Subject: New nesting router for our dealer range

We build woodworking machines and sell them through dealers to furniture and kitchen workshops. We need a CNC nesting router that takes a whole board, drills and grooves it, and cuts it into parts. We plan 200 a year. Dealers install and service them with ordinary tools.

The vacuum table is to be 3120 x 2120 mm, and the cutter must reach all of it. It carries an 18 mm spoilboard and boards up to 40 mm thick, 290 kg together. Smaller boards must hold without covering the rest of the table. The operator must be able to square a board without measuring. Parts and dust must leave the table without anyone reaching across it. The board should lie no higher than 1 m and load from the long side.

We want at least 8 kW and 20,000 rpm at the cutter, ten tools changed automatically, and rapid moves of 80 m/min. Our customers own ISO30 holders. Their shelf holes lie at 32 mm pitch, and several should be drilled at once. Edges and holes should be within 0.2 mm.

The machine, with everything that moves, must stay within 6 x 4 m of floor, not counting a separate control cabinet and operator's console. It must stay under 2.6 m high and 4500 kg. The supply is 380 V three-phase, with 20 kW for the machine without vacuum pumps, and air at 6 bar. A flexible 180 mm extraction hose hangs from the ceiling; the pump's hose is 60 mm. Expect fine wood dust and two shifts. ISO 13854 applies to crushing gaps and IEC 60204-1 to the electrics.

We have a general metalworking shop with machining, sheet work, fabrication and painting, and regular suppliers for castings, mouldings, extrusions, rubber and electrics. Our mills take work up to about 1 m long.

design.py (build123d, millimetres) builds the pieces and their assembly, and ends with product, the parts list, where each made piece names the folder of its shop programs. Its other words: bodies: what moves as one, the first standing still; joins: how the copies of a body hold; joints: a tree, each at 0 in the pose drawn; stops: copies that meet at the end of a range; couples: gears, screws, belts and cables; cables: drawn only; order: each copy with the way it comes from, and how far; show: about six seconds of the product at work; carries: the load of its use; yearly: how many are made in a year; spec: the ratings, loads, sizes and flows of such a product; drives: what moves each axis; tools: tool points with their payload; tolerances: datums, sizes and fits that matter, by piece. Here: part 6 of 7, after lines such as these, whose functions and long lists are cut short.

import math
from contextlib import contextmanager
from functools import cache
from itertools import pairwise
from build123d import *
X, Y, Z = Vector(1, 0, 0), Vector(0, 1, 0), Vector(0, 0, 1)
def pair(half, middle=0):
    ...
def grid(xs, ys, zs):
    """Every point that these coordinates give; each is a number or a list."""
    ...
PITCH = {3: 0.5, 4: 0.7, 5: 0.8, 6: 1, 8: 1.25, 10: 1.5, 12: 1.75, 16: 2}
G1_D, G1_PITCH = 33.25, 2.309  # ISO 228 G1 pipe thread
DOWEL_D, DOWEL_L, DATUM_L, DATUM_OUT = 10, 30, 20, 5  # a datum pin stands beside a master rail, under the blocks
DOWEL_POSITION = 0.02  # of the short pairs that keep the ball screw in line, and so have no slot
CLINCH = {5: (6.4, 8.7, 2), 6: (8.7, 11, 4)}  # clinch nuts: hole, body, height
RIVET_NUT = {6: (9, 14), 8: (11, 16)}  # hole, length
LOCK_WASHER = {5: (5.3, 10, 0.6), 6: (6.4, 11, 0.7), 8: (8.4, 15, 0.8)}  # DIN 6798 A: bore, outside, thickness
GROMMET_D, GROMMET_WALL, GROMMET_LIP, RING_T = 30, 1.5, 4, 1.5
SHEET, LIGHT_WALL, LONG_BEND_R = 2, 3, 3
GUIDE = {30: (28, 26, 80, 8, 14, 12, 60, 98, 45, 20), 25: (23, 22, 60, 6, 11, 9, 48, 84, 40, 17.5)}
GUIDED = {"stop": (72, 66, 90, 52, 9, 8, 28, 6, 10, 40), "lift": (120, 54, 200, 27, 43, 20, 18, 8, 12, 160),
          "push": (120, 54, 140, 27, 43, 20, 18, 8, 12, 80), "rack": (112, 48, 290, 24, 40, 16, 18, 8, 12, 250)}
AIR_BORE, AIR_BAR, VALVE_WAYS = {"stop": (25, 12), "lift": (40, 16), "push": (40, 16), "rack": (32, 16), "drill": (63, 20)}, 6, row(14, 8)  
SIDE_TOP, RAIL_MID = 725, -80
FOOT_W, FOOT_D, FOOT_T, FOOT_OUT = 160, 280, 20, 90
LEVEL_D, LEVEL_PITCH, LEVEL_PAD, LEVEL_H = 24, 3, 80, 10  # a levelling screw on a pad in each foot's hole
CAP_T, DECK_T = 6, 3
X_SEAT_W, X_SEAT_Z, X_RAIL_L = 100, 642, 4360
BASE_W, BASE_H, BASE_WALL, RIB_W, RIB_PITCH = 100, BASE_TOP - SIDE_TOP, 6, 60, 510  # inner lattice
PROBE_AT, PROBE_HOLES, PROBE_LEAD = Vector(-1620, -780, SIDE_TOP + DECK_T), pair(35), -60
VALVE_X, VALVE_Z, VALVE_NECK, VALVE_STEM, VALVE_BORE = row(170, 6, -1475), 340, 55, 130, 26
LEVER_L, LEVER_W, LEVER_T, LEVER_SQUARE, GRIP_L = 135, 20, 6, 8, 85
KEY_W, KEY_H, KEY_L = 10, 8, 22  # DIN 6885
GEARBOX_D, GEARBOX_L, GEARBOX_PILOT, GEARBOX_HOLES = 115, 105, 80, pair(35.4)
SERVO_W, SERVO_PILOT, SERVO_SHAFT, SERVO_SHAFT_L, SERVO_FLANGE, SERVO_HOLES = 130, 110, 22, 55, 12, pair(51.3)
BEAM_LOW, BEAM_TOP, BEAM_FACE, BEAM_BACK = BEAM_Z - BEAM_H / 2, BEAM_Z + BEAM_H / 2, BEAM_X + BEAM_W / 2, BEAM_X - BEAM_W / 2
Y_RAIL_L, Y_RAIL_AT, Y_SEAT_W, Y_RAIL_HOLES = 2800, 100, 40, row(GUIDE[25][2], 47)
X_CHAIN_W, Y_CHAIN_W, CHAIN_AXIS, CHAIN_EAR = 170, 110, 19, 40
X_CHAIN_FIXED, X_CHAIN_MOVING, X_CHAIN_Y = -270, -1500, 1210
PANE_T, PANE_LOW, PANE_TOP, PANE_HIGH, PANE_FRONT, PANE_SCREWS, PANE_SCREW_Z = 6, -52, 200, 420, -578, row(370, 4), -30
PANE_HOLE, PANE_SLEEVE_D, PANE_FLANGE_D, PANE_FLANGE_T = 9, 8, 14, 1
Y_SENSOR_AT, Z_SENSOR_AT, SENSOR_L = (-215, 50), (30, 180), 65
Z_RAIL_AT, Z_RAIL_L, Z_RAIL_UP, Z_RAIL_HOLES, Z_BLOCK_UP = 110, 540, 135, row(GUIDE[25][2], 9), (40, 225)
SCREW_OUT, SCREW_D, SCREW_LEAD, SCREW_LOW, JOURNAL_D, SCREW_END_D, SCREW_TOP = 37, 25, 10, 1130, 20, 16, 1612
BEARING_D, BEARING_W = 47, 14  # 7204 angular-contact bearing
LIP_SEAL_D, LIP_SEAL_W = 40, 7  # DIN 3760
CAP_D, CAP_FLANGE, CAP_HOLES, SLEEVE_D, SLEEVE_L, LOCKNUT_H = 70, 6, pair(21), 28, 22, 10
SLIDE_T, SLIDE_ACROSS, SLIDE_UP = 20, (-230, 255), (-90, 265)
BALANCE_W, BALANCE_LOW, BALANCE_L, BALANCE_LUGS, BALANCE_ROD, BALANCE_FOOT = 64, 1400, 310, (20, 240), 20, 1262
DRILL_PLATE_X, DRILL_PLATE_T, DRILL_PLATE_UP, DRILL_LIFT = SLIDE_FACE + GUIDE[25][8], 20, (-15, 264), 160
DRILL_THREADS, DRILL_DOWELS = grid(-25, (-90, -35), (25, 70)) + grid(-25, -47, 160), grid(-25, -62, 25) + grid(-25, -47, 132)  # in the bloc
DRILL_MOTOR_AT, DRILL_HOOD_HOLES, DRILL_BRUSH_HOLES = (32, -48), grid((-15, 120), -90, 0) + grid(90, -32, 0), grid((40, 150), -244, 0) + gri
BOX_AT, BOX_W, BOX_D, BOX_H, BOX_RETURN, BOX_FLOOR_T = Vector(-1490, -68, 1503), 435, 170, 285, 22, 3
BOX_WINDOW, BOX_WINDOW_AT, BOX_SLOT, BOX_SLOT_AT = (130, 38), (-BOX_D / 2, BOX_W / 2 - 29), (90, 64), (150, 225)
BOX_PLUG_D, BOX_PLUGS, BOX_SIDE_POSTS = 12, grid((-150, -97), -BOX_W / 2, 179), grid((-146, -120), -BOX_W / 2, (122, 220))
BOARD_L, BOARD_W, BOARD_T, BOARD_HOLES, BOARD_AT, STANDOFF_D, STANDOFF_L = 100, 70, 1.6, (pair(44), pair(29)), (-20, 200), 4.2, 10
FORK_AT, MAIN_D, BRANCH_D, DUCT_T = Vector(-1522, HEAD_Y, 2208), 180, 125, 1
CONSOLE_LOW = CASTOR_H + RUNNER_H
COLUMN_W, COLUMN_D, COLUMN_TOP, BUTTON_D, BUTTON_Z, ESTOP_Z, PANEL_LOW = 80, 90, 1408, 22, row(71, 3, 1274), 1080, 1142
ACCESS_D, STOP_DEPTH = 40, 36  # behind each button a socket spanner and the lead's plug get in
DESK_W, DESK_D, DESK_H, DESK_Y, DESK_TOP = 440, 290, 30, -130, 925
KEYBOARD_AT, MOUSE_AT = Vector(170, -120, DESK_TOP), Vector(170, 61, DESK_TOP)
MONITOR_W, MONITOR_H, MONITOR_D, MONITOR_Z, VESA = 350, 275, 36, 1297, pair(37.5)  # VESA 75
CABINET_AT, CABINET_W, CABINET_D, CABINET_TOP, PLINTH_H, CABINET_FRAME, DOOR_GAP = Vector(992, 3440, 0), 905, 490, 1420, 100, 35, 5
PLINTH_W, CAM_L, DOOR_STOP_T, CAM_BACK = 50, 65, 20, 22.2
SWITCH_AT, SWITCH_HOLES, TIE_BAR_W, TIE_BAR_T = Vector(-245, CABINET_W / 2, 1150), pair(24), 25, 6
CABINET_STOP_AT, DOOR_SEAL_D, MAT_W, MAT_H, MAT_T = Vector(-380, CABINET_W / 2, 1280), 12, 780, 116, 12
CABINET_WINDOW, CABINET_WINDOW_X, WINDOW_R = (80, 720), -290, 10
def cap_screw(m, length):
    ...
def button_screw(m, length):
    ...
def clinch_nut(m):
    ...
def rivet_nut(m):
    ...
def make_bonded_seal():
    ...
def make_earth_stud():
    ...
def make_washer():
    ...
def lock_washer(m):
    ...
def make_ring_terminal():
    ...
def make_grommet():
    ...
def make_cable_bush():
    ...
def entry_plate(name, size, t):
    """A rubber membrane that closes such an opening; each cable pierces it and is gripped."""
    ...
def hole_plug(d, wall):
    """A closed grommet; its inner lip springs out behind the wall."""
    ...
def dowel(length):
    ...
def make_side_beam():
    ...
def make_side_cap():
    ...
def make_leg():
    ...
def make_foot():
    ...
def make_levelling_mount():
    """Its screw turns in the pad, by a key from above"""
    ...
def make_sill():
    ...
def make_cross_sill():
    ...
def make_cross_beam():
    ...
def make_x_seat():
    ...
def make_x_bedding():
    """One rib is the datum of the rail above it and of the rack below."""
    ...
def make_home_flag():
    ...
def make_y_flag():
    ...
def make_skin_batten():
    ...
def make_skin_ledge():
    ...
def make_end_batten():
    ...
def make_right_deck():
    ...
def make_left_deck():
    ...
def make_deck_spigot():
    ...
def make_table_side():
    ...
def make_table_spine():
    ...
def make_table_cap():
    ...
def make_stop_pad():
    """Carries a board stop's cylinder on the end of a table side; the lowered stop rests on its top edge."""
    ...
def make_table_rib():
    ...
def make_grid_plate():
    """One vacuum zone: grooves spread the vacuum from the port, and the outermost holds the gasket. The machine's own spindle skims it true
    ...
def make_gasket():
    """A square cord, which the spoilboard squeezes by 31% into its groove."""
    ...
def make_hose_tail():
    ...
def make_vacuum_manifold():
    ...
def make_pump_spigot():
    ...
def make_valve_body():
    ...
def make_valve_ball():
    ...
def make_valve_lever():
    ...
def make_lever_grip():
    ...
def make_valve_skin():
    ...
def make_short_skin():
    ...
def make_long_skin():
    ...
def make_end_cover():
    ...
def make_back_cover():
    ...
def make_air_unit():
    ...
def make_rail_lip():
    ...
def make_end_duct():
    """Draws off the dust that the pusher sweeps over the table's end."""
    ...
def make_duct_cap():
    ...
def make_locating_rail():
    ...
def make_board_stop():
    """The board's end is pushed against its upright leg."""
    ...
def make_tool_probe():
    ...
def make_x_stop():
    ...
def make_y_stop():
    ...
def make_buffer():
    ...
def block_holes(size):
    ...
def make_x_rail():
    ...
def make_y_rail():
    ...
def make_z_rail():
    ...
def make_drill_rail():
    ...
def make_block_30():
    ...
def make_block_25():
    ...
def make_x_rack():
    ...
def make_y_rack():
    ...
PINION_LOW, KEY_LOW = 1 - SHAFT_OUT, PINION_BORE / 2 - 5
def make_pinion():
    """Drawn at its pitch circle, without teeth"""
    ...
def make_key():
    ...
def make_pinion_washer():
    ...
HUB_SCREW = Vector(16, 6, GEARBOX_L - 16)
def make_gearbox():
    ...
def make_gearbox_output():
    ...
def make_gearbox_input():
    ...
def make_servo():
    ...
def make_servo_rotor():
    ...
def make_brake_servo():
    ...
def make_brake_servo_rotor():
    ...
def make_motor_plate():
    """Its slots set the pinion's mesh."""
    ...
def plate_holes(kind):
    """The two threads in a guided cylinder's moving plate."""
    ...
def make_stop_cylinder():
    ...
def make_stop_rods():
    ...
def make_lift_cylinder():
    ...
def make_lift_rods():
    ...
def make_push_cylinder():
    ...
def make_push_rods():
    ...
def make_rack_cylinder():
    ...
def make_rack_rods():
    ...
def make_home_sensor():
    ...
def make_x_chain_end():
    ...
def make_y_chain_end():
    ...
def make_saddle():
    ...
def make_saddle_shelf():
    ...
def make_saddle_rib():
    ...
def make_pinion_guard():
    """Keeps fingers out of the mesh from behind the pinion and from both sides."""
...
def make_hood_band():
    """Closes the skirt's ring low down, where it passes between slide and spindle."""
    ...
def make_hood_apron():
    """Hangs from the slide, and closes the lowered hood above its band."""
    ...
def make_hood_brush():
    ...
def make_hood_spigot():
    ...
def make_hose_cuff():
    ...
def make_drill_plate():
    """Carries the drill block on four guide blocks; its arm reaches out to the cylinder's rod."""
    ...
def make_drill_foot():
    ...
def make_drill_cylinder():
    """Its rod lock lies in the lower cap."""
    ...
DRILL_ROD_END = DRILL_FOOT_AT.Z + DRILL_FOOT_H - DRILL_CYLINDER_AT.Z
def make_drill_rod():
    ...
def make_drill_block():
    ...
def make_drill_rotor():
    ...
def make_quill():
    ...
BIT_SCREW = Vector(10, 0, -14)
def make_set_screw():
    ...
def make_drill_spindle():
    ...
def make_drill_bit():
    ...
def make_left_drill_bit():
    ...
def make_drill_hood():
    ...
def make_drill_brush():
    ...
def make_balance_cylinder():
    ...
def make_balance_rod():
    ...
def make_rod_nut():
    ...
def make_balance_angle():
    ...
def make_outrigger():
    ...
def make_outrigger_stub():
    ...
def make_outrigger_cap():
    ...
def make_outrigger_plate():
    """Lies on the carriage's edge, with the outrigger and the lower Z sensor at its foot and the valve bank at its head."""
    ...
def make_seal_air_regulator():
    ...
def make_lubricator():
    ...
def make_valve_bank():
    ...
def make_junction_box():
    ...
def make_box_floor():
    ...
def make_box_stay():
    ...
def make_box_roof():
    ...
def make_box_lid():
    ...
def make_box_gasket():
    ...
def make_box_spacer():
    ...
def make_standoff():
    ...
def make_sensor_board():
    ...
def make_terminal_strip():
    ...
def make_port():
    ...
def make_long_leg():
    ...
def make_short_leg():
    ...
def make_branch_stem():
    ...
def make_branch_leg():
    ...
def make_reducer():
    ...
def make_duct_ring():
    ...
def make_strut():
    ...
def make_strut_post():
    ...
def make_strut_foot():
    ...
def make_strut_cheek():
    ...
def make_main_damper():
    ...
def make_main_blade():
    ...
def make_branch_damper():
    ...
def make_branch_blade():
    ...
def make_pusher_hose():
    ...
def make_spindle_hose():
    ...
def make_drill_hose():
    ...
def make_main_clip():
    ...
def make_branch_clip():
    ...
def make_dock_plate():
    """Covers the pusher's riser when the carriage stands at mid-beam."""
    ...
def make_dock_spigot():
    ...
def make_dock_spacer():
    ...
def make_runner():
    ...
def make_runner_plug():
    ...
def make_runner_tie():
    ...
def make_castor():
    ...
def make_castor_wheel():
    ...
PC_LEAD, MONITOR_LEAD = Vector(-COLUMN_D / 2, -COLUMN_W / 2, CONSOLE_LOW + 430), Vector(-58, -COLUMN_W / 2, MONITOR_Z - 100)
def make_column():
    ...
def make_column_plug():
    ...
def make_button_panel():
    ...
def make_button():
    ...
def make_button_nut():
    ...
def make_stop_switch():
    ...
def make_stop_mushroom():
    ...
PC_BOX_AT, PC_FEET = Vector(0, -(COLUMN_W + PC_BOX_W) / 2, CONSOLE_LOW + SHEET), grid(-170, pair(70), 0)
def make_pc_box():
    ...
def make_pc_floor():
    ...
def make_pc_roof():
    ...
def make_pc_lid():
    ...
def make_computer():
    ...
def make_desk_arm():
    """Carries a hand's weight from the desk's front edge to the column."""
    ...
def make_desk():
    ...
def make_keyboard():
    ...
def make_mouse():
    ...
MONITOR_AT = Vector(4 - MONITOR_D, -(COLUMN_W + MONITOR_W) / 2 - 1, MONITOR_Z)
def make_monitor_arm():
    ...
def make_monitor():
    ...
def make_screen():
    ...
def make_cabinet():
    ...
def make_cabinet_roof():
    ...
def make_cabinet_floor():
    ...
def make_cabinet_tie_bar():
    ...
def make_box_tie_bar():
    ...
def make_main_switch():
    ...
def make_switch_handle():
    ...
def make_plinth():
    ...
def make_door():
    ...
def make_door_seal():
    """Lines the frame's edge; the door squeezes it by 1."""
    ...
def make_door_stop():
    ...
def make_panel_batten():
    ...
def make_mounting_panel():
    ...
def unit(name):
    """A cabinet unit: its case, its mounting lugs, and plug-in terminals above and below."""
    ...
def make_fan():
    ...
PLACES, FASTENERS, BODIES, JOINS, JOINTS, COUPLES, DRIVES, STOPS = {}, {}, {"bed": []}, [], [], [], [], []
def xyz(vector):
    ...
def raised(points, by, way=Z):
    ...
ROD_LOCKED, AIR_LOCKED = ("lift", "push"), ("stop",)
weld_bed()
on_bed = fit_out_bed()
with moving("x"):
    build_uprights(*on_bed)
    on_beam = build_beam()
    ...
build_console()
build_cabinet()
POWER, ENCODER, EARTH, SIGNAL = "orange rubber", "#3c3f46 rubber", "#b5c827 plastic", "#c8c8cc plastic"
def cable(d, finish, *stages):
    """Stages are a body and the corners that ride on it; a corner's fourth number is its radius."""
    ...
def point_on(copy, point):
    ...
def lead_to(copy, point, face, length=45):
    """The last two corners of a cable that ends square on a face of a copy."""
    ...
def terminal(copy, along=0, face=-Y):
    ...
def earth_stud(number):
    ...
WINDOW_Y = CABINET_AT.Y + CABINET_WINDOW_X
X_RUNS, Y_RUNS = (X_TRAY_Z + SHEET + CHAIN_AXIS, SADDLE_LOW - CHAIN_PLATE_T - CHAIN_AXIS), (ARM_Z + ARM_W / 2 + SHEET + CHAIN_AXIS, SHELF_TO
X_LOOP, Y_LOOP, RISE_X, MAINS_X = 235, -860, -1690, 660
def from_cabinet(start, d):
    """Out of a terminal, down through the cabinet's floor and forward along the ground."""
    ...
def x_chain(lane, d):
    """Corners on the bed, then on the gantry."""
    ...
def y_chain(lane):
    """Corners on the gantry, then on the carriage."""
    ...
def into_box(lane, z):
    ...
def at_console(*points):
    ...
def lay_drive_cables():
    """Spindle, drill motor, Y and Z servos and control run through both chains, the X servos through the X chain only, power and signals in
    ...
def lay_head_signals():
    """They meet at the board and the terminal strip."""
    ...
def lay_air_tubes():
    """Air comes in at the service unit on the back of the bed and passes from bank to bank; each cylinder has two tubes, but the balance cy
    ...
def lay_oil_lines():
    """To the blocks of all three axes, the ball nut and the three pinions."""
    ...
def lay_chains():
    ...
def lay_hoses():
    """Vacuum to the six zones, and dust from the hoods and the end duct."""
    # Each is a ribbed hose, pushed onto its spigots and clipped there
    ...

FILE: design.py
def wire_cabinet():
    supply, switched = (lead_to("Main switch-1", (0, 32 * side, -35), Y * side, 80) for side in (1, -1))
    cable(22, "black rubber", "bed", [(MAINS_X, CABINET_AT.Y + 300, 11), (MAINS_X, WINDOW_Y, 11, 70), (MAINS_X, WINDOW_Y, 700), (supply[0].X, supply[0].Y, 900), *supply])
    end = terminal("Breaker-1")
    cable(12, "black rubber", "bed", [*switched[::-1], (MAINS_X, switched[0].Y, switched[0].Z), (MAINS_X, switched[0].Y, end[0].Z), (end[0].X, switched[0].Y, end[0].Z), *end])
    servo_drives = [f"Servo drive-{k}" for k in range(1, 5)]
    mains = [(12, ("Breaker-1", Y), ("Mains filter-1", Y)), (12, ("Mains filter-1", -Y), ("Contactor-1", Y)), (12, ("Contactor-1", -Y), ("Contactor-2", Y)),
             (12, ("Contactor-2", -Y), ("Inverter-1", -Y)), (6, ("Inverter-1", -Y), ("Braking resistor-1", Y)), (12, ("Contactor-2", -Y), ("Motor starter-1", Y)),
             (12, ("Contactor-2", -Y), ("Branch breakers-1", -Y)), *((8, ("Branch breakers-1", Y), (name, Y)) for name in servo_drives),
             (12, ("Mains filter-1", -Y), ("Branch breakers-1", -Y)), (6, ("Branch breakers-1", Y), ("Power supply-1", -Y))]
    control = [(8, ("Power supply-1", Y), ("Circuit protector-1", Y)), *((4, ("Circuit protector-1", -Y), (name, Y)) for name in ("Controller-1", "Safety relay-1")),
               (4, ("Controller-1", -Y), ("Motor starter-1", Y)), *((4, ("Controller-1", Y), (name, -Y)) for name in ("Inverter-1", *servo_drives))]
    stop = [*((4, ("Safety relay-1", -Y), (name, Y)) for name in ("Contactor-1", "Contactor-2", "Motor starter-1")),
            *((4, ("Safety relay-1", Y), (name, -Y)) for name in ("Controller-1", "Inverter-1", *servo_drives))]
    for d, (a, end_a), (b, end_b) in mains + control + stop:
        start, end, front = terminal(a, 14 - d, end_a), terminal(b, d - 8, end_b), WINDOW_Y + 18 + 2 * d
        cable(d, "black rubber" if d > 4 else "blue plastic", "bed", [*start[::-1], (start[0].X, front, start[0].Z), (end[0].X, front, end[0].Z), *end])
    start, end = terminal("Circuit protector-1", -14), lead_to("Fan-1", (0, 60, -70), -Z)
    cable(4, "blue plastic", "bed", [*start[::-1], (start[0].X, end[0].Y, start[0].Z), *end])
    start, end = terminal("Safety relay-1", -14, Y), lead_to("Stop switch-3", (0, 0, -STOP_DEPTH), -Z)
    cable(5, SIGNAL, "bed", [*start[::-1], (start[0].X, end[0].Y, start[0].Z), *end])
    for along, route in ((-14, [(-1950, -700, 3), (-1950, -700, 512), (-2122, -700, 512), point_on("Stop switch-1", (0, -9, -28))]),
                         (14, [(-2260, 1400, 3), (-2260, 573, 3), (-2260, 573, 500), *lead_to("Air unit-1", (27, 60, 36), Y, 60)])):
        cable(6, SIGNAL, "bed", from_cabinet(terminal("Safety relay-1", along), 6) + [(-1400, 1850 + along, 3), *route])
    for along, end in ((-60, [(-1900, -700, 3), (-1900, -700, 650), (PROBE_AT.X + PROBE_LEAD, PROBE_AT.Y, 650), *lead_to("Tool probe-1", (-22, 0, 30), -X, -PROBE_LEAD - 22)]),
                       (-80, [(-1700, 300, 3), (-1700, 300, 690), *lead_to("Valve bank-1", (20, -56, 30), -Y)])):
        cable(6, SIGNAL, "bed", from_cabinet(terminal("Controller-1", along), 6) + [(-1400, 1800 + along, 3), (-1650 + along, 900, 3), *end])
    cable(6, SIGNAL, "bed", from_cabinet(terminal("Controller-1", 110), 6) + x_chain(20, 6)[0], "x", x_chain(20, 6)[1] + [(BEAM_BACK - 70, X_CHAIN_Y, 1300), *lead_to("Valve bank-2", (-15, 56, 35), Y)])


def lay_earth():
    """From the mounting panel to bed, cabinet, door, beam and junction box: rails and hinges carry no earth."""
    on_frame, on_panel = (lead_to(f"Ring terminal-{k}", (32, 0, 5.5), X) for k in (1, 2))
    beam, box, floor, door = (earth_stud(k) for k in range(1, 5))
    cable(8, EARTH, "bed", [(MAINS_X + 15, CABINET_AT.Y + 300, 4), (MAINS_X + 15, WINDOW_Y, 4), (MAINS_X + 15, WINDOW_Y, 200), (on_panel[0].X, WINDOW_Y + 100, on_panel[0].Z), *on_panel])
    cable(8, EARTH, "bed", from_cabinet(on_panel, 8) + [(RAIL_MID, 1400, 4), (RAIL_MID, on_frame[0].Y, 4), *on_frame])
    cable(6, EARTH, "bed", on_panel[::-1] + [(on_panel[0].X, floor[0].Y, on_panel[0].Z), *floor])
    cable(4, EARTH, "bed", floor[::-1] + [(630, WINDOW_Y + 60, 160), (630, CABINET_AT.Y - 420, 200)], "door", [door[0] - Z * 80, *door])
    on_bed, rising = x_chain(0, 6)
    cable(6, EARTH, "bed", from_cabinet(on_panel, 6) + on_bed, "x", rising + [(BEAM_BACK - 60, X_CHAIN_Y, beam[0].Z), *beam])
    in_tray, on_carriage = y_chain(21)
    cable(6, EARTH, "x", beam[::-1] + [(in_tray[0][0], beam[0].Y, Y_RUNS[0]), in_tray[1]], "y", on_carriage + into_box(21, box[0].Z) + box)


def wire_console():
    for k, (start, end) in enumerate(((terminal("Controller-1", -100), at_console((-28, -150, 300), (-75, -150, 300))),
                                      (terminal("Circuit protector-1", 12), at_console((-28, -157, 260), (-75, -157, 260))),
                                      (terminal("Safety relay-1"), at_console((-28, -165, CONSOLE_LOW + 430), (-45, -100, CONSOLE_LOW + 430), (-65, 0, CONSOLE_LOW + 430), (-65, 0, ESTOP_Z), (-STOP_DEPTH, 0, ESTOP_Z))))):
        cable(7, SIGNAL, "bed", from_cabinet(start, 7) + [(-1200 + 9 * k, 1900, 3.5), (-1700 + 9 * k, -2000, 3.5), *at_console((-400, -150 - 7.5 * k, 3.5), (-28, -150 - 7.5 * k, 3.5)), *end])
    up_column = [(-75, -120, 380), (-40, -120, 380), (-40, -90, CONSOLE_LOW + 438), (-40, 10, CONSOLE_LOW + 438)]
    cable(6, "black rubber", "bed", at_console(*up_column, MONITOR_LEAD + Y * 62, MONITOR_LEAD - Y * 90, (MONITOR_AT.X, -150, MONITOR_LEAD.Z)))
    for k, end in enumerate(((KEYBOARD_AT.X - 65, -100), (MOUSE_AT.X - 50, MOUSE_AT.Y))):
        cable(3, "black rubber", "bed", at_console(*up_column, (-30, 4 * k, DESK_TOP - 72), (30, 4 * k, DESK_TOP - 72), (30, 105, DESK_TOP - 50), (40, 105, DESK_TOP + 12), (*end, DESK_TOP + 8)))
    for z in BUTTON_Z[1:]:
        cable(4, SIGNAL, "bed", at_console(*up_column, (-70, -15, CONSOLE_LOW + 520), (-70, -15, z), (-38, 0, z)))
    # The lowest button resets the safety relay, by a pair in the stop button's cable
    cable(4, SIGNAL, "bed", at_console((-STOP_DEPTH, 4, ESTOP_Z), (-70, 15, ESTOP_Z), (-70, 15, BUTTON_Z[0]), (-38, 0, BUTTON_Z[0])))


lay_drive_cables()
lay_head_signals()
lay_air_tubes()
lay_oil_lines()
lay_chains()
lay_hoses()
wire_cabinet()
lay_earth()
wire_console()


# ======== Pieces

PIECES = dict(FASTENERS)
WHITE, BLUE, BLACK, GREY, PANE = "#e9e8f1 paint", "#4585ea paint", "#1d1d20 paint", "#55565c paint", "clear #1e78ff plastic"
S235, DC01, ALUMINIUM = "mild steel S235", "steel DC01", "aluminium 6061-T6"


def made(material, finish, names):
    PIECES.update({name: {"folder": name.lower().replace(" ", "_"), "material": material, "finish": finish} for name in names.split(", ")})


def bought(sold_as, *parts):
    """Each part of a bought unit as (name, material, finish, grams) and its threads."""
    for name, material, finish, grams, *own in parts:
        PIECES[name] = {"bought": sold_as, "material": material, "finish": finish, "grams": grams, **({"threads": sum(own, [])} if own else {})}


def threads(points, d, depth, face=Z, pitch=None, male=False):
    return [{"male": male, "d": d, "pitch": pitch or PITCH[d], "from": xyz(Vector(p)), "to": xyz(Vector(p) - face * depth)} for p in points]


def stud(d, top, length, pitch=None):
    return threads([(0, 0, top)], d, length, Z, pitch, True)


made(S235, WHITE, "Foot, Leg, Sill, Cross sill, Vacuum manifold, Pump spigot, Side beam, Side cap, X seat, Home flag, Y flag, Skin batten, Skin ledge, Cross beam, End batten")
made(S235, WHITE, "Right deck, Deck spigot, Left deck, Table spine, Table side, Table rib, Table cap, Stop pad, Tray arm")
made(DC01, WHITE, "Valve skin, Short skin, Long skin, End cover, Back cover, End duct, Duct cap, X tray, Y tray, Tray loop")
made(DC01, BLACK, "Rail lip")
made("phenolic laminate", "#3b3a3e plastic", "Grid plate")
made("aluminium 6063-T6", GREY, "Locating rail")
made("stainless steel 304", "stainless steel", "Valve lever")
made(S235, "zinc steel", "X stop, Y stop, Board stop, Motor plate, Pinion washer, Striker, Z striker, Drill foot, Balance angle, Hose guide, Box spacer, Dock spacer, Mounting panel")
made(S235, WHITE, "Saddle, Saddle shelf, Saddle rib, Pinion guard, Guard flange, Chain plate, Beam, Beam cap, Beam pad, Y seat, Rack seat, Pusher mount, Riser collar, Riser, Rack mount")
made("cast iron", WHITE, "Upright")
made(S235, WHITE, "Pusher, Pusher cap, Trunk floor, Trunk, Trunk cap, Suction pipe, Outrigger, Outrigger stub, Outrigger cap, Outrigger plate, Box stay")
made(S235, WHITE, "Dock plate, Dock spigot, Guard arm, Arm pad, Guard post, Cover bar, Cover stay, Curtain bar")
made("rubber", "black rubber", "Pusher lip")
made("rubber", "#d2d2d8 plastic", "Curtain")
made(ALUMINIUM, "aluminium", "Tool carrier, Carriage, Shelf, Shelf brace, Top plate, Riser bar, Slide, Drill plate, Spindle adapter, Pane corner")
made("steel C45", "blackened steel", "Bearing housing, Bearing cap, Bearing sleeve, Nut bracket")
made(S235, BLACK, "Hood top, Hood skirt, Hood band, Hood apron, Hood spigot, Drill hood")
made(DC01, WHITE, "Junction box, Box floor, Box roof, Box lid, Drive cover")
made("FR4", "green plastic", "Sensor board")
made(DC01, BLACK, "Port, Long leg, Short leg, Reducer, Branch stem, Branch leg, Duct ring")
made(S235, GREY, "Strut cheek, Strut, Strut post, Strut foot")
made(S235, BLUE, "Front rim, Rim bar, End rim, Rim top, Short rim spacer, Long rim spacer, Pane lug")
made("PC", PANE, "Long pane, Right pane, Left pane, End pane")
made(S235, WHITE, "Runner, Runner tie, Column, Monitor arm, Desk arm, Cabinet tie bar, Box tie bar, Plinth, Panel batten, Door stop")
made(DC01, WHITE, "PC floor, PC box, PC roof, PC lid, Desk, Cabinet floor, Cabinet, Cabinet roof, Door")
made(DC01, BLACK, "Button panel")
made(S235, "zinc steel", "Lock cam")

STEEL, BRIGHT, DARK, NYLON = "steel C45", "steel", "black plastic", "PA6"
PIECES |= {"Dowel": {"bought": f"ISO2338 {DOWEL_D}x{DOWEL_L}"}, "Datum pin": {"bought": f"ISO2338 {DOWEL_D}x{DATUM_L}"}, "Set screw": {"bought": "ISO4026 M5x5"}, "Rod nut": {"bought": "ISO4032 M16"}, "Standoff": {"bought": f"STANDOFF M3x{STANDOFF_L}"}}
for name, size, length, grams in (("X rail", 30, X_RAIL_L, 19500), ("Y rail", 25, Y_RAIL_L, 9000), ("Z rail", 25, Z_RAIL_L, 1730), ("Drill rail", 25, SLIDE_UP[1] - SLIDE_UP[0], 1140)):
    bought(f"profile guide rail size {size} x {length}", (name, STEEL, BRIGHT, grams))
for size, grams in ((30, 880), (25, 510)):
    bought(f"recirculating ball guide block size {size}", (f"Block {size}", STEEL, BRIGHT, grams, threads(block_holes(size), GUIDE[size][3], 1.5 * GUIDE[size][3])))
for name, grams in (("X", 2600), ("Y", 650), ("Rack", 460), ("Head", 115)):
    bought(f"steel-filled epoxy resin for casting slideway seats, {grams} g", (f"{name} bedding", "resin", "#b9b9c0 plastic", grams))
bought("levelling screw M24 with hexagon socket and anti-slip pad 80, 20 kN", ("Levelling mount", STEEL, "zinc steel", 270, stud(LEVEL_D, LEVEL_H + FOOT_T, FOOT_T + 4, LEVEL_PITCH)))
bought("helical rack and pinion set, module 2, 30 teeth, hardened and ground", ("X rack", STEEL, BRIGHT, 16000), ("Y rack", STEEL, BRIGHT, 11300), ("Pinion", STEEL, BRIGHT, 440))
bought(f"parallel key DIN 6885 A {KEY_W}x{KEY_H}x{KEY_L}", ("Key", STEEL, BRIGHT, 11))
bought("planetary gearbox 5:1, size 115, 210 N m",
       ("Gearbox", STEEL, BRIGHT, 5200, threads(grid(GEARBOX_HOLES, GEARBOX_HOLES, 0), 8, 16, -Z), threads(grid(SERVO_HOLES, SERVO_HOLES, GEARBOX_L), 8, 20)),
       ("Gearbox output", STEEL, BRIGHT, 1600, threads([(0, 0, PINION_LOW + 0.5)], 8, 19.5, -Z)), ("Gearbox input", STEEL, BRIGHT, 650, threads([HUB_SCREW - Y * 7], 5, 16, Y)))
bought("AC servo motor 400 V 1.3 kW 8.3 N m with 17-bit encoder", ("Servo", STEEL, BLACK, 5000), ("Servo rotor", STEEL, BRIGHT, 2100))
bought("AC servo motor 400 V 1.3 kW 8.3 N m with 17-bit encoder and 24 V brake", ("Brake servo", STEEL, BLACK, 6200), ("Brake servo rotor", STEEL, BRIGHT, 2800))
bought("ball screw 25 x 10 with machined end, seal land and flanged nut with wipers", ("Ball screw", STEEL, BRIGHT, 1650, stud(JOURNAL_D, 2 * BEARING_W + SLEEVE_L + 2 * LOCKNUT_H + 2, 2 * LOCKNUT_H + 6, 1)), ("Ball nut", STEEL, BRIGHT, 540))
bought("angular-contact ball bearing 7204, packed with grease", ("Bearing outer", STEEL, BRIGHT, 60), ("Bearing inner", STEEL, BRIGHT, 50))
for name, shaft in (("Screw", SCREW_D), ("Sleeve", SLEEVE_D)):
    bought(f"radial shaft seal DIN 3760 {shaft} x {LIP_SEAL_D} x {LIP_SEAL_W}, NBR", (f"{name} seal", "rubber", "black rubber", 5))
bought("locknut KM4, M20x1", ("Locknut", STEEL, BRIGHT, 35, threads([(0, 0, LOCKNUT_H)], JOURNAL_D, LOCKNUT_H, pitch=1)))
bought("bellows coupling with clamping hubs, bores 16 and 22, 30 N m", ("Coupling", ALUMINIUM, "aluminium", 300, threads(raised(COUPLING_SCREWS, -7, Y), 5, 16, Y)))
bought("rubber buffer 30 x 15 with M8 stud", ("Buffer", "rubber", "black rubber", 25, stud(8, 0, 12)))
# The sensors go into their tapped holes with low-strength threadlocker
bought("inductive sensor M12x1, 24 V PNP", ("Home sensor", "brass C360", "chrome", 40, stud(12, SENSOR_L, SENSOR_L, 1)))
for kind, grams in (("stop", (900, 200)), ("lift", (3200, 1600)), ("push", (2400, 1250)), ("rack", (3400, 1500))):
    m, plate, stroke = GUIDED[kind][7:]
    bought(f"double-acting guided air cylinder, bore {AIR_BORE[kind][0]}, stroke {stroke}, with reed switches" + " and spring-applied rod lock" * (kind in ROD_LOCKED) + " and piloted check valve with manual release in the lower port" * (kind in AIR_LOCKED),
           (f"{kind.title()} cylinder", ALUMINIUM, "#e6e6ea paint", grams[0]), (f"{kind.title()} rods", STEEL, BRIGHT, grams[1], threads(plate_holes(kind), m, plate, X)))
bought(f"double-acting air cylinder, bore 63, rod 20, stroke {DRILL_LIFT}, with reed switches and spring-applied rod lock of 2 kN",
       ("Drill cylinder", ALUMINIUM, "#e6e6ea paint", 2000), ("Drill rod", STEEL, "chrome", 900, stud(16, DRILL_ROD_END, 50)))
bought("air cylinder with side lugs, bore 50, rod 20, stroke 267", ("Balance cylinder", ALUMINIUM, "aluminium", 1500), ("Balance rod", STEEL, "chrome", 950, stud(16, BALANCE_FOOT - BALANCE_LOW, 30)))
bought("air-cooled electrospindle motor 380 V 9 kW 24000 rpm, ISO30, with thermal switch and fan 24 V 35 W", ("Spindle", ALUMINIUM, "aluminium", 21000, threads(SPINDLE_THREADS, 8, 17, -X)), ("Spindle shaft", STEEL, BRIGHT, 6000),
       ("Gripper", "spring steel", BRIGHT, 12), ("Spindle fan", "PA6-GF30", DARK, 1200))
PIECES["Gripper"]["flexible"] = True
bought("preset tool: ISO30 ER32 holder with pull stud, collet and carbide cutter 12, standard or long", ("Tool holder", STEEL, BRIGHT, 800), ("Cutter", "tool steel O1", BRIGHT, 60), ("Long cutter", "tool steel O1", BRIGHT, 65))
bought("moulded tool clip for ISO30 holders", ("Tool fork", "acetal (POM)", DARK, 38))
bought("dowel drill 10 x 70, right-hand", ("Drill bit", "tool steel O1", BRIGHT, 30))
bought("dowel drill 10 x 70, left-hand", ("Left drill bit", "tool steel O1", BRIGHT, 30))
bought("drill head gearbox with ten air-lowered spindles and their valves on a fieldbus node, motor 380 V 1.7 kW",
       ("Drill block", ALUMINIUM, BLACK, 15000, threads(DRILL_HOOD_HOLES, 5, 12, -Z), threads(DRILL_THREADS, 8, 16, -X)), ("Drill rotor", STEEL, BRIGHT, 3600), ("Quill", STEEL, BRIGHT, 360), ("Drill spindle", STEEL, BRIGHT, 580, threads([BIT_SCREW], 5, 5, X)))
bought("nylon ring brush 75 high", ("Hood brush", NYLON, DARK, 290))
bought("nylon ring brush 70 high", ("Drill brush", NYLON, DARK, 330, threads(DRILL_BRUSH_HOLES, 4, 10)))
bought("central lubricator 24 V 20 W, 1 litre", ("Lubricator", "PC", "#c9c9cf plastic", 1100))
bought("air regulator G1/8 with gauge, set to 4 bar", ("Seal air regulator", ALUMINIUM, DARK, 220))
bought("valve bank 24 V 12 W with fieldbus node and eight inputs, eight stations for 5/2 solenoid air valves", ("Valve bank", ALUMINIUM, DARK, 1200))
bought("tool length probe 24 V", ("Tool probe", STEEL, BRIGHT, 1600))
for axis, width, radius, length in (("X", X_CHAIN_W, 175, 2.5), ("Y", Y_CHAIN_W, 110, 1.7)):
    bought(f"end bracket of the energy chain 38 x {width}, bend radius {radius}, {length} m long", (f"{axis} chain end", NYLON, DARK, width))
bought("angle ball valve G1 with union nut, long stem and quarter-turn stops", ("Valve body", "brass CW617N", "chrome", 1700, stud(G1_D, VALVE_NECK + 10, 10, G1_PITCH)),
       ("Valve ball", "brass CW617N", "chrome", 380, threads([(0, -VALVE_STEM - LEVER_T + 0.2, 0)], 5, 11.8, -Y)))
bought("push-on lever grip 20 x 6", ("Lever grip", "TPE", DARK, 25))
bought("hose tail G1 x 32", ("Hose tail", "brass CW617N", "brass", 240, stud(G1_D, 20, 20, G1_PITCH)))
bought("gasket cord 8 x 8, EPDM foam", ("Gasket", "foam", "black rubber", 45))
for size, d, grams in (("Main", MAIN_D, (1500, 480, 70)), ("Branch", BRANCH_D, (1000, 280, 50))):
    bought(f"weld-in butterfly damper {d} with spring-return air actuator", (f"{size} damper", DC01, BLACK, grams[0]), (f"{size} blade", DC01, "zinc steel", grams[1]))
    bought(f"worm-drive hose clip {d}", (f"{size} clip", "stainless steel 304", "stainless steel", grams[2]))
for name, d, grams in (("Pusher", MAIN_D, 900), ("Spindle", BRANCH_D, 850), ("Drill", BRANCH_D, 950)):
    bought(f"wire-ribbed extraction hose {d}, {name.lower()} length", (f"{name} hose", "TPU", "clear #e6e1e4 plastic", grams))
bought(f"end cuff for extraction hose {BRANCH_D}", ("Hose cuff", "TPU", "clear #e6e1e4 plastic", 15))
bought("terminal strip, 24 ways, 2.5 mm2", ("Terminal strip", NYLON, "grey plastic", 350))
PIECES |= {f"Clinch nut M{m}": {"bought": f"CLINCH M{m}"} for m in CLINCH} | {"Washer": {"bought": "ISO7089 M6"}}
for m, (_, length) in RIVET_NUT.items():
    bought(f"knurled blind rivet nut with flush head, M{m} x {length}", (f"Rivet nut M{m}", "cold-heading steel C10C", "zinc steel", m - 2, threads([(0, 0, 0)], m, length)))
for m in LOCK_WASHER:
    bought(f"toothed lock washer DIN 6798 A for M{m}", (f"Lock washer M{m}", "spring steel", "zinc steel", m * m / 100))
bought("bonded sealing washer 6.7 x 10 x 1, steel and NBR", ("Bonded seal", S235, "zinc steel", 0.3))
bought("weld-on earth stud M6 with lock nut and ring terminal", ("Earth stud", S235, "zinc steel", 9))
bought("air service unit G1/2: lockable shut-off, filter, regulator set to 6 bar, gauge, dump valve 24 V 3 W, pressure switch", ("Air unit", ALUMINIUM, "aluminium", 1100))
bought("main switch 400 V 63 A, three poles, with lockable handle", ("Main switch", "PC-ABS V0", "#44464b plastic", 300, threads(grid(SWITCH_HOLES, SWITCH_HOLES, 0), 4, 12)), ("Switch handle", NYLON, "red plastic", 35))
bought("earth ring terminal M6, 16 mm2", ("Ring terminal", "copper", "zinc steel", 12))
bought(f"cable grommet {GROMMET_D}", ("Grommet", "rubber", "black rubber", 3))
bought(f"cable grommet sleeve {GROMMET_D} x {BASE_W}", ("Cable bush", "rubber", "#c9c9cf plastic", 30))
for name, (width, height), grams in (("Slot", BOX_SLOT, 35), ("Box", BOX_WINDOW, 35), ("Cabinet", CABINET_WINDOW, 380)):
    bought(f"membrane cable entry plate IP54 for an opening of {width} x {height}", (f"{name} entry", "rubber", "black rubber", grams))
bought("self-adhesive lid gasket, EPDM 2 thick", ("Box gasket", "rubber", "black rubber", 40))
bought(f"self-adhesive door seal, EPDM 6 x {DOOR_SEAL_D}", ("Door seal", "rubber", "black rubber", 330))
bought(f"outlet filter mat G3 with guard grid and self-adhesive frame, {MAT_W} x {MAT_H}", ("Filter mat", "felt", "#8d8d93 plastic", 160))
bought(f"blanking grommet {BOX_PLUG_D}", ("Box plug", "rubber", "black rubber", 0.6))
bought(f"blanking grommet {ACCESS_D}", ("Access plug", "rubber", "#e9e8f1 rubber", 4.5))
bought(f"flanged spacer sleeve 5.3 x {PANE_SLEEVE_D} x {PANE_T}, flange {PANE_FLANGE_D}", ("Pane sleeve", "stainless steel 304", "stainless steel", 2.4))
bought("tube plug 90 x 80", ("Column plug", "HDPE", "#e9e8f1 plastic", 25))
bought("fixing nut M22x1.5 for panel buttons", ("Button nut", NYLON, DARK, 2, threads([(0, 0, 6)], BUTTON_D, 6, pitch=1.5)))
bought("tube plug 100 x 40", ("Runner plug", "HDPE", "#e9e8f1 plastic", 60))
bought("twin-wheel castor 50 with M8 stem and brake", ("Castor", NYLON, DARK, 45, stud(8, 15, 15)), ("Castor wheel", NYLON, DARK, 50))
bought("push button 22, 24 V", ("Button", NYLON, "#c9c9cf plastic", 25, stud(BUTTON_D, 0, 12, 1.5)))
bought("emergency stop button 22, two opening contacts, 24 V", ("Stop switch", NYLON, "yellow plastic", 35, stud(BUTTON_D, 0, 12, 1.5)), ("Stop mushroom", NYLON, "red plastic", 18))
bought("industrial computer 24 V 90 W", ("Computer", DC01, GREY, 5500, threads(PC_FEET, 5, 12, -Z)))
bought("monitor 15 inch 24 V 20 W, VESA 75", ("Monitor", "ABS", DARK, 2800, threads(grid(VESA, VESA, 0), 4, 10, -Z)), ("Screen", "glass", "#c4c6c6 plastic", 320))
bought("USB keyboard", ("Keyboard", "ABS", DARK, 520))
bought("USB mouse", ("Mouse", "ABS", DARK, 90))
for name, rating, grams in (("Servo drive", "400 V 1.5 kW, 5.4 A rated, 14 A peak, with heat sink and safe torque off", 2200), ("Inverter", "380 V 11 kW 25 A, 0 to 800 Hz, with heat sink, cooling fan and safe torque off", 7000),
                            ("Controller", "for CNC with inputs and outputs, 24 V 40 W", 1800), ("Power supply", "24 V 20 A", 1100), ("Safety relay", "24 V, two channels, with reset, feedback loop, instant and delayed contacts", 330),
                            ("Contactor", "400 V 50 A with mirror contact, coil 24 V", 650), ("Breaker", "400 V 50 A", 900), ("Mains filter", "400 V 50 A", 1700),
                            ("Branch breakers", "400 V, 25 A for the servo drives and 6 A for the power supply", 700), ("Motor starter", "400 V with overload trip at 4 A, coil 24 V", 520),
                            ("Braking resistor", "40 ohms, with thermal switch", 900), ("Circuit protector", "24 V, eight electronic fuses of 2 to 6 A", 250)):
    bought(f"{name.lower()} {rating}", (name, "PC-ABS V0", "#44464b plastic", grams))
bought("filter fan 24 V 12 W", ("Fan", "ABS V0", "#d5d5d8 plastic", 1300))
bought("weld-on hinge 80", ("Hinge pin", S235, WHITE, 55), ("Hinge socket", S235, WHITE, 50))
bought("quarter-turn cabinet lock for a double-bit key", ("Lock", "zinc", DARK, 80, threads(grid(0, pair(25), 0), 4, 8, -Z)), ("Lock stem", "zinc", DARK, 30, threads([(0, 0, 0.2 - CAM_BACK - DECK_T)], 5, 11.8, -Z)))


def close_pair(pins, inward):
    """Two dowel holes that are reamed from one zero, and gauged from their face and the first of them."""
    across, depth = (pins[1] - pins[0]).normalized(), inward * DOWEL_D / 2
    return {"datums": [xyz(pins[0] + across * DOWEL_D), xyz(pins[0] + depth + across * DOWEL_D / 2)],
            "features": [{"at": xyz(p + depth), "size": "H7", "position": DOWEL_POSITION} for p in pins]}


def placed(name, piece):
    return [place * piece for place in PLACES[name]]


if __name__ == "__main__":
    assembly = Compound(children=[
        *placed("Foot", make_foot()),  # Foot
        *placed("Leg", make_leg()),  # Leg
        *placed("Sill", make_sill()),  # Sill
        *placed("Cross sill", make_cross_sill()),  # Cross sill
        *placed("Vacuum manifold", make_vacuum_manifold()),  # Vacuum manifold
        *placed("Pump spigot", make_pump_spigot()),  # Pump spigot
        *placed("Side beam", make_side_beam()),  # Side beam
        *placed("Side cap", make_side_cap()),  # Side cap
        *placed("X seat", make_x_seat()),  # X seat
        *placed("Home flag", make_home_flag()),  # Home flag
        *placed("Skin batten", make_skin_batten()),  # Skin batten
        *placed("Skin ledge", make_skin_ledge()),  # Skin ledge
        *placed("Cross beam", make_cross_beam()),  # Cross beam
        *placed("End batten", make_end_batten()),  # End batten
        *placed("Right deck", make_right_deck()),  # Right deck
        *placed("Deck spigot", make_deck_spigot()),  # Deck spigot
        *placed("Clinch nut M5", clinch_nut(5)),  # Clinch nut M5
        *placed("Left deck", make_left_deck()),  # Left deck
        *placed("Clinch nut M6", clinch_nut(6)),  # Clinch nut M6
        *placed("Table spine", make_table_spine()),  # Table spine
        *placed("Table side", make_table_side()),  # Table side
        *placed("Table rib", make_table_rib()),  # Table rib
        *placed("Table cap", make_table_cap()),  # Table cap
        *placed("Stop pad", make_stop_pad()),  # Stop pad
        *placed("Tray arm", make_tray_arm()),  # Tray arm
        *placed("Rivet nut M6", rivet_nut(6)),  # Rivet nut M6
        *placed("Levelling mount", make_levelling_mount()),  # Levelling mount
        *placed("Valve body", make_valve_body()),  # Valve body
        *placed("Valve ball", make_valve_ball()),  # Valve ball
        *placed("Ring terminal", make_ring_terminal()),  # Ring terminal
        *placed("Lock washer M6", lock_washer(6)),  # Lock washer M6
        *placed("Button screw M6x10", button_screw(6, 10)),  # Button screw M6x10
        *placed("X bedding", make_x_bedding()),  # X bedding
        *placed("X rail", make_x_rail()),  # X rail
        *placed("Cap screw M8x30", cap_screw(8, 30)),  # Cap screw M8x30
        *placed("X rack", make_x_rack()),  # X rack
        *placed("Cap screw M6x30", cap_screw(6, 30)),  # Cap screw M6x30
        *placed("X stop", make_x_stop()),  # X stop
        *placed("Buffer", make_buffer()),  # Buffer
        *placed("Cap screw M8x100", cap_screw(8, 100)),  # Cap screw M8x100
        *placed("Rail lip", make_rail_lip()),  # Rail lip
        *placed("Button screw M5x12", button_screw(5, 12)),  # Button screw M5x12
        *placed("Cable bush", make_cable_bush()),  # Cable bush
        *placed("Stop cylinder", make_stop_cylinder()),  # Stop cylinder
        *placed("Stop rods", make_stop_rods()),  # Stop rods
        *placed("Cap screw M6x70", cap_screw(6, 70)),  # Cap screw M6x70
        *placed("Locating rail", make_locating_rail()),  # Locating rail
        *placed("Board stop", make_board_stop()),  # Board stop
        *placed("Cap screw M6x12", cap_screw(6, 12)),  # Cap screw M6x12
        *placed("Grid plate", make_grid_plate()),  # Grid plate
        *placed("Hose tail", make_hose_tail()),  # Hose tail
        *placed("Gasket", make_gasket()),  # Gasket
        *placed("Bonded seal", make_bonded_seal()),  # Bonded seal
        *placed("Cap screw M6x25", cap_screw(6, 25)),  # Cap screw M6x25
        *placed("Valve skin", make_valve_skin()),  # Valve skin
        *placed("Button screw M6x12", button_screw(6, 12)),  # Button screw M6x12
        *placed("Long skin", make_long_skin()),  # Long skin
        *placed("Short skin", make_short_skin()),  # Short skin
        *placed("Valve lever", make_valve_lever()),  # Valve lever
        *placed("Lock washer M5", lock_washer(5)),  # Lock washer M5
        *placed("Button screw M5x10", button_screw(5, 10)),  # Button screw M5x10
        *placed("Lever grip", make_lever_grip()),  # Lever grip
        *placed("End cover", make_end_cover()),  # End cover
        *placed("Back cover", make_back_cover()),  # Back cover
        *placed("Air unit", make_air_unit()),  # Air unit
        *placed("Stop switch", make_stop_switch()),  # Stop switch
        *placed("Stop mushroom", make_stop_mushroom()),  # Stop mushroom
        *placed("Button nut", make_button_nut()),  # Button nut
        *placed("End duct", make_end_duct()),  # End duct
        *placed("Duct cap", make_duct_cap()),  # Duct cap
        *placed("Button screw M5x8", button_screw(5, 8)),  # Button screw M5x8
        *placed("Tool probe", make_tool_probe()),  # Tool probe
        *placed("Button screw M5x16", button_screw(5, 16)),  # Button screw M5x16
        *placed("Grommet", make_grommet()),  # Grommet
        *placed("Valve bank", make_valve_bank()),  # Valve bank

        *placed("Cap screw M6x16", cap_screw(6, 16)),  # Cap screw M6x16
        *placed("X tray", make_x_tray()),  # X tray
        *placed("Button screw M6x16", button_screw(6, 16)),  # Button screw M6x16
        *placed("X chain end", make_x_chain_end()),  # X chain end
        *placed("Block 30", make_block_30()),  # Block 30
        *placed("Saddle", make_saddle()),  # Saddle
        *placed("Saddle shelf", make_saddle_shelf()),  # Saddle shelf
        *placed("Saddle rib", make_saddle_rib()),  # Saddle rib
        *placed("Pinion guard", make_pinion_guard()),  # Pinion guard
        *placed("Cap screw M8x35", cap_screw(8, 35)),  # Cap screw M8x35
        *placed("Home sensor", make_home_sensor()),  # Home sensor
        *placed("Upright", make_upright()),  # Upright
        *placed("Cap screw M12x45", cap_screw(12, 45)),  # Cap screw M12x45
        *placed("Dowel", dowel(DOWEL_L)),  # Dowel
        *placed("Head bedding", make_head_bedding()),  # Head bedding
        *placed("Motor plate", make_motor_plate()),  # Motor plate
        *placed("Gearbox", make_gearbox()),  # Gearbox
        *placed("Gearbox output", make_gearbox_output()),  # Gearbox output
        *placed("Gearbox input", make_gearbox_input()),  # Gearbox input
        *placed("Cap screw M8x20", cap_screw(8, 20)),  # Cap screw M8x20
        *placed("Key", make_key()),  # Key
        *placed("Pinion", make_pinion()),  # Pinion
        *placed("Pinion washer", make_pinion_washer()),  # Pinion washer
        *placed("Lock washer M8", lock_washer(8)),  # Lock washer M8
        *placed("Button screw M8x20", button_screw(8, 20)),  # Button screw M8x20
        *placed("Servo", make_servo()),  # Servo
        *placed("Servo rotor", make_servo_rotor()),  # Servo rotor
        *placed("Cap screw M5x16", cap_screw(5, 16)),  # Cap screw M5x16
        *placed("Cap screw M10x35", cap_screw(10, 35)),  # Cap screw M10x35
        *placed("Chain plate", make_chain_plate()),  # Chain plate
        *placed("Beam", make_beam()),  # Beam
        *placed("Beam cap", make_beam_cap()),  # Beam cap
        *placed("Beam pad", make_beam_pad()),  # Beam pad
        *placed("Y seat", make_y_seat()),  # Y seat
        *placed("Rack seat", make_rack_seat()),  # Rack seat
        *placed("Y flag", make_y_flag()),  # Y flag
        *placed("Earth stud", make_earth_stud()),  # Earth stud
        *placed("Pusher mount", make_pusher_mount()),  # Pusher mount
        *placed("Riser collar", make_riser_collar()),  # Riser collar
        *placed("Riser", make_riser()),  # Riser
        *placed("Rack mount", make_rack_mount()),  # Rack mount
        *placed("Y bedding", make_y_bedding()),  # Y bedding
        *placed("Rack bedding", make_rack_bedding()),  # Rack bedding
        *placed("Cap screw M12x55", cap_screw(12, 55)),  # Cap screw M12x55
        *placed("Y rail", make_y_rail()),  # Y rail
        *placed("Y rack", make_y_rack()),  # Y rack
        *placed("Y stop", make_y_stop()),  # Y stop
        *placed("Cap screw M6x55", cap_screw(6, 55)),  # Cap screw M6x55
        *placed("Push cylinder", make_push_cylinder()),  # Push cylinder
        *placed("Push rods", make_push_rods()),  # Push rods
        *placed("Cap screw M8x55", cap_screw(8, 55)),  # Cap screw M8x55
        *placed("Rack cylinder", make_rack_cylinder()),  # Rack cylinder
        *placed("Rack rods", make_rack_rods()),  # Rack rods
        *placed("Cap screw M8x50", cap_screw(8, 50)),  # Cap screw M8x50
        *placed("Y tray", make_y_tray()),  # Y tray
        *placed("Tray loop", make_tray_loop()),  # Tray loop
        *placed("Y chain end", make_y_chain_end()),  # Y chain end
        *placed("Pusher", make_pusher()),  # Pusher
        *placed("Pusher cap", make_pusher_cap()),  # Pusher cap
        *placed("Trunk floor", make_trunk_floor()),  # Trunk floor
        *placed("Trunk", make_trunk()),  # Trunk
        *placed("Trunk cap", make_trunk_cap()),  # Trunk cap
        *placed("Suction pipe", make_suction_pipe()),  # Suction pipe
        *placed("Cap screw M8x12", cap_screw(8, 12)),  # Cap screw M8x12
        *placed("Pusher lip", make_pusher_lip()),  # Pusher lip
        *placed("Tool carrier", make_tool_carrier()),  # Tool carrier
        *placed("Tool fork", make_tool_fork()),  # Tool fork
        *placed("Washer", make_washer()),  # Washer
        *placed("Cap screw M6x20", cap_screw(6, 20)),  # Cap screw M6x20
        *placed("Tool holder", make_tool_holder()),  # Tool holder
        *placed("Cutter", make_cutter()),  # Cutter
        *placed("Long cutter", make_long_cutter()),  # Long cutter
        *placed("Block 25", make_block_25()),  # Block 25
        *placed("Carriage", make_carriage()),  # Carriage
        *placed("Datum pin", dowel(DATUM_L)),  # Datum pin
        *placed("Striker", make_striker()),  # Striker
        *placed("Shelf", make_shelf()),  # Shelf
        *placed("Shelf brace", make_shelf_brace()),  # Shelf brace
        *placed("Guard flange", make_guard_flange()),  # Guard flange
        *placed("Dock spacer", make_dock_spacer()),  # Dock spacer
        *placed("Box spacer", make_box_spacer()),  # Box spacer
        *placed("Junction box", make_junction_box()),  # Junction box
        *placed("Box floor", make_box_floor()),  # Box floor
        *placed("Box tie bar", make_box_tie_bar()),  # Box tie bar
        *placed("Box roof", make_box_roof()),  # Box roof
        *placed("Box entry", entry_plate("Box entry", BOX_WINDOW, BOX_FLOOR_T)),  # Box entry
        *placed("Slot entry", entry_plate("Slot entry", BOX_SLOT, SHEET)),  # Slot entry
        *placed("Standoff", make_standoff()),  # Standoff
        *placed("Box plug", hole_plug(BOX_PLUG_D, SHEET)),  # Box plug
        *placed("Sensor board", make_sensor_board()),  # Sensor board
        *placed("Cap screw M3x8", cap_screw(3, 8)),  # Cap screw M3x8
        *placed("Terminal strip", make_terminal_strip()),  # Terminal strip
        *placed("Box gasket", make_box_gasket()),  # Box gasket
        *placed("Box lid", make_box_lid()),  # Box lid
        *placed("Box stay", make_box_stay()),  # Box stay
        *placed("Z rail", make_z_rail()),  # Z rail
        *placed("Bearing housing", make_bearing_housing()),  # Bearing housing
        *placed("Screw seal", lip_seal(SCREW_D)),  # Screw seal
        *placed("Bearing outer", make_bearing_outer()),  # Bearing outer
        *placed("Bearing inner", make_bearing_inner()),  # Bearing inner
        *placed("Bearing cap", make_bearing_cap()),  # Bearing cap
        *placed("Sleeve seal", lip_seal(SLEEVE_D)),  # Sleeve seal
        *placed("Ball screw", make_ball_screw()),  # Ball screw
        *placed("Ball nut", make_ball_nut()),  # Ball nut
        *placed("Nut bracket", make_nut_bracket()),  # Nut bracket
        *placed("Cap screw M5x20", cap_screw(5, 20)),  # Cap screw M5x20
        *placed("Bearing sleeve", make_bearing_sleeve()),  # Bearing sleeve
        *placed("Locknut", make_locknut()),  # Locknut
        *placed("Coupling", make_coupling()),  # Coupling
        *placed("Cap screw M8x70", cap_screw(8, 70)),  # Cap screw M8x70
        *placed("Riser bar", make_riser_bar()),  # Riser bar
        *placed("Slide", make_slide()),  # Slide
        *placed("Z striker", make_z_striker()),  # Z striker
        *placed("Cap screw M8x25", cap_screw(8, 25)),  # Cap screw M8x25
        *placed("Hood apron", make_hood_apron()),  # Hood apron
        *placed("Spindle", make_spindle()),  # Spindle
        *placed("Spindle shaft", make_spindle_shaft()),  # Spindle shaft
        *placed("Gripper", make_gripper()),  # Gripper
        *placed("Spindle fan", make_spindle_fan()),  # Spindle fan
        *placed("Spindle adapter", make_spindle_adapter()),  # Spindle adapter
        *placed("Lift cylinder", make_lift_cylinder()),  # Lift cylinder
        *placed("Lift rods", make_lift_rods()),  # Lift rods
        *placed("Cap screw M8x60", cap_screw(8, 60)),  # Cap screw M8x60
        *placed("Hood top", make_hood_top()),  # Hood top
        *placed("Hood skirt", make_hood_skirt()),  # Hood skirt
        *placed("Hood band", make_hood_band()),  # Hood band
        *placed("Hood spigot", make_hood_spigot()),  # Hood spigot
        *placed("Hose cuff", make_hose_cuff()),  # Hose cuff
        *placed("Branch clip", make_branch_clip()),  # Branch clip
        *placed("Hood brush", make_hood_brush()),  # Hood brush
        *placed("Drill rail", make_drill_rail()),  # Drill rail
        *placed("Drill plate", make_drill_plate()),  # Drill plate
        *placed("Drill foot", make_drill_foot()),  # Drill foot
        *placed("Drill block", make_drill_block()),  # Drill block
        *placed("Drill rotor", make_drill_rotor()),  # Drill rotor
        *placed("Quill", make_quill()),  # Quill
        *placed("Drill spindle", make_drill_spindle()),  # Drill spindle
        *placed("Drill hood", make_drill_hood()),  # Drill hood
        *placed("Drill brush", make_drill_brush()),  # Drill brush
        *placed("Button screw M4x12", button_screw(4, 12)),  # Button screw M4x12
        *placed("Left drill bit", make_left_drill_bit()),  # Left drill bit
        *placed("Set screw", make_set_screw()),  # Set screw
        *placed("Drill bit", make_drill_bit()),  # Drill bit
        *placed("Drill cylinder", make_drill_cylinder()),  # Drill cylinder
        *placed("Drill rod", make_drill_rod()),  # Drill rod
        *placed("Rod nut", make_rod_nut()),  # Rod nut
        *placed("Cap screw M8x90", cap_screw(8, 90)),  # Cap screw M8x90
        *placed("Balance angle", make_balance_angle()),  # Balance angle
        *placed("Balance cylinder", make_balance_cylinder()),  # Balance cylinder
        *placed("Balance rod", make_balance_rod()),  # Balance rod
        *placed("Top plate", make_top_plate()),  # Top plate
        *placed("Brake servo", make_brake_servo()),  # Brake servo
        *placed("Brake servo rotor", make_brake_servo_rotor()),  # Brake servo rotor
        *placed("Outrigger plate", make_outrigger_plate()),  # Outrigger plate
        *placed("Outrigger stub", make_outrigger_stub()),  # Outrigger stub
        *placed("Outrigger", make_outrigger()),  # Outrigger
        *placed("Outrigger cap", make_outrigger_cap()),  # Outrigger cap
        *placed("Lubricator", make_lubricator()),  # Lubricator
        *placed("Seal air regulator", make_seal_air_regulator()),  # Seal air regulator
        *placed("Dock plate", make_dock_plate()),  # Dock plate
        *placed("Dock spigot", make_dock_spigot()),  # Dock spigot
        *placed("Main clip", make_main_clip()),  # Main clip
        *placed("Port", make_port()),  # Port
        *placed("Long leg", make_long_leg()),  # Long leg
        *placed("Short leg", make_short_leg()),  # Short leg
        *placed("Reducer", make_reducer()),  # Reducer
        *placed("Branch stem", make_branch_stem()),  # Branch stem
        *placed("Duct ring", make_duct_ring()),  # Duct ring
        *placed("Branch leg", make_branch_leg()),  # Branch leg
        *placed("Strut cheek", make_strut_cheek()),  # Strut cheek
        *placed("Strut", make_strut()),  # Strut
        *placed("Strut post", make_strut_post()),  # Strut post
        *placed("Strut foot", make_strut_foot()),  # Strut foot
        *placed("Main damper", make_main_damper()),  # Main damper
        *placed("Main blade", make_main_blade()),  # Main blade
        *placed("Branch damper", make_branch_damper()),  # Branch damper
        *placed("Branch blade", make_branch_blade()),  # Branch blade
        *placed("Pusher hose", make_pusher_hose()),  # Pusher hose
        *placed("Drill hose", make_drill_hose()),  # Drill hose
        *placed("Spindle hose", make_spindle_hose()),  # Spindle hose
        *placed("Hose guide", make_hose_guide()),  # Hose guide
        *placed("Guard arm", make_guard_arm()),  # Guard arm
        *placed("Arm pad", make_arm_pad()),  # Arm pad
        *placed("Guard post", make_guard_post()),  # Guard post
        *placed("Front rim", make_front_rim()),  # Front rim
        *placed("Rim bar", make_rim_bar()),  # Rim bar
        *placed("Long pane", make_long_pane()),  # Long pane
        *placed("Pane sleeve", make_pane_sleeve()),  # Pane sleeve
        *placed("Curtain", make_curtain()),  # Curtain
        *placed("Curtain bar", make_curtain_bar()),  # Curtain bar
        *placed("End rim", make_end_rim()),  # End rim
        *placed("Rim top", make_rim_top()),  # Rim top
        *placed("Short rim spacer", make_short_rim_spacer()),  # Short rim spacer
        *placed("Long rim spacer", make_long_rim_spacer()),  # Long rim spacer
        *placed("Pane lug", make_pane_lug()),  # Pane lug
        *placed("Drive cover", make_drive_cover()),  # Drive cover
        *placed("Cover bar", make_cover_bar()),  # Cover bar
        *placed("Cover stay", make_cover_stay()),  # Cover stay
        *placed("Right pane", make_right_pane()),  # Right pane
        *placed("Pane corner", make_pane_corner()),  # Pane corner
        *placed("Left pane", make_left_pane()),  # Left pane
        *placed("End pane", make_end_pane()),  # End pane
        *placed("Runner", make_runner()),  # Runner
        *placed("Runner tie", make_runner_tie()),  # Runner tie
        *placed("Column", make_column()),  # Column
        *placed("PC floor", make_pc_floor()),  # PC floor
        *placed("PC box", make_pc_box()),  # PC box
        *placed("PC roof", make_pc_roof()),  # PC roof
        *placed("Monitor arm", make_monitor_arm()),  # Monitor arm
        *placed("Desk", make_desk()),  # Desk
        *placed("Desk arm", make_desk_arm()),  # Desk arm
        *placed("Computer", make_computer()),  # Computer
        *placed("PC lid", make_pc_lid()),  # PC lid
        *placed("Runner plug", make_runner_plug()),  # Runner plug
        *placed("Rivet nut M8", rivet_nut(8)),  # Rivet nut M8
        *placed("Castor", make_castor()),  # Castor
        *placed("Castor wheel", make_castor_wheel()),  # Castor wheel
        *placed("Button panel", make_button_panel()),  # Button panel
        *placed("Button", make_button()),  # Button
        *placed("Access plug", hole_plug(ACCESS_D, LIGHT_WALL)),  # Access plug
        *placed("Column plug", make_column_plug()),  # Column plug
        *placed("Keyboard", make_keyboard()),  # Keyboard
        *placed("Mouse", make_mouse()),  # Mouse
        *placed("Monitor", make_monitor()),  # Monitor
        *placed("Screen", make_screen()),  # Screen
        *placed("Cabinet floor", make_cabinet_floor()),  # Cabinet floor
        *placed("Plinth", make_plinth()),  # Plinth
        *placed("Cabinet", make_cabinet()),  # Cabinet
        *placed("Cabinet tie bar", make_cabinet_tie_bar()),  # Cabinet tie bar
        *placed("Cabinet roof", make_cabinet_roof()),  # Cabinet roof
        *placed("Panel batten", make_panel_batten()),  # Panel batten
        *placed("Door stop", make_door_stop()),  # Door stop
        *placed("Cabinet entry", entry_plate("Cabinet entry", CABINET_WINDOW, SHEET)),  # Cabinet entry
        *placed("Mounting panel", make_mounting_panel()),  # Mounting panel
        *placed("Servo drive", unit("Servo drive")),  # Servo drive
        *placed("Inverter", unit("Inverter")),  # Inverter
        *placed("Controller", unit("Controller")),  # Controller
        *placed("Power supply", unit("Power supply")),  # Power supply
        *placed("Safety relay", unit("Safety relay")),  # Safety relay
        *placed("Contactor", unit("Contactor")),  # Contactor
        *placed("Breaker", unit("Breaker")),  # Breaker
        *placed("Mains filter", unit("Mains filter")),  # Mains filter
        *placed("Branch breakers", unit("Branch breakers")),  # Branch breakers
        *placed("Motor starter", unit("Motor starter")),  # Motor starter
        *placed("Braking resistor", unit("Braking resistor")),  # Braking resistor
        *placed("Circuit protector", unit("Circuit protector")),  # Circuit protector
        *placed("Fan", make_fan()),  # Fan
        *placed("Button screw M5x20", button_screw(5, 20)),  # Button screw M5x20
        *placed("Main switch", make_main_switch()),  # Main switch
        *placed("Switch handle", make_switch_handle()),  # Switch handle
        *placed("Door seal", make_door_seal()),  # Door seal
        *placed("Door", make_door()),  # Door
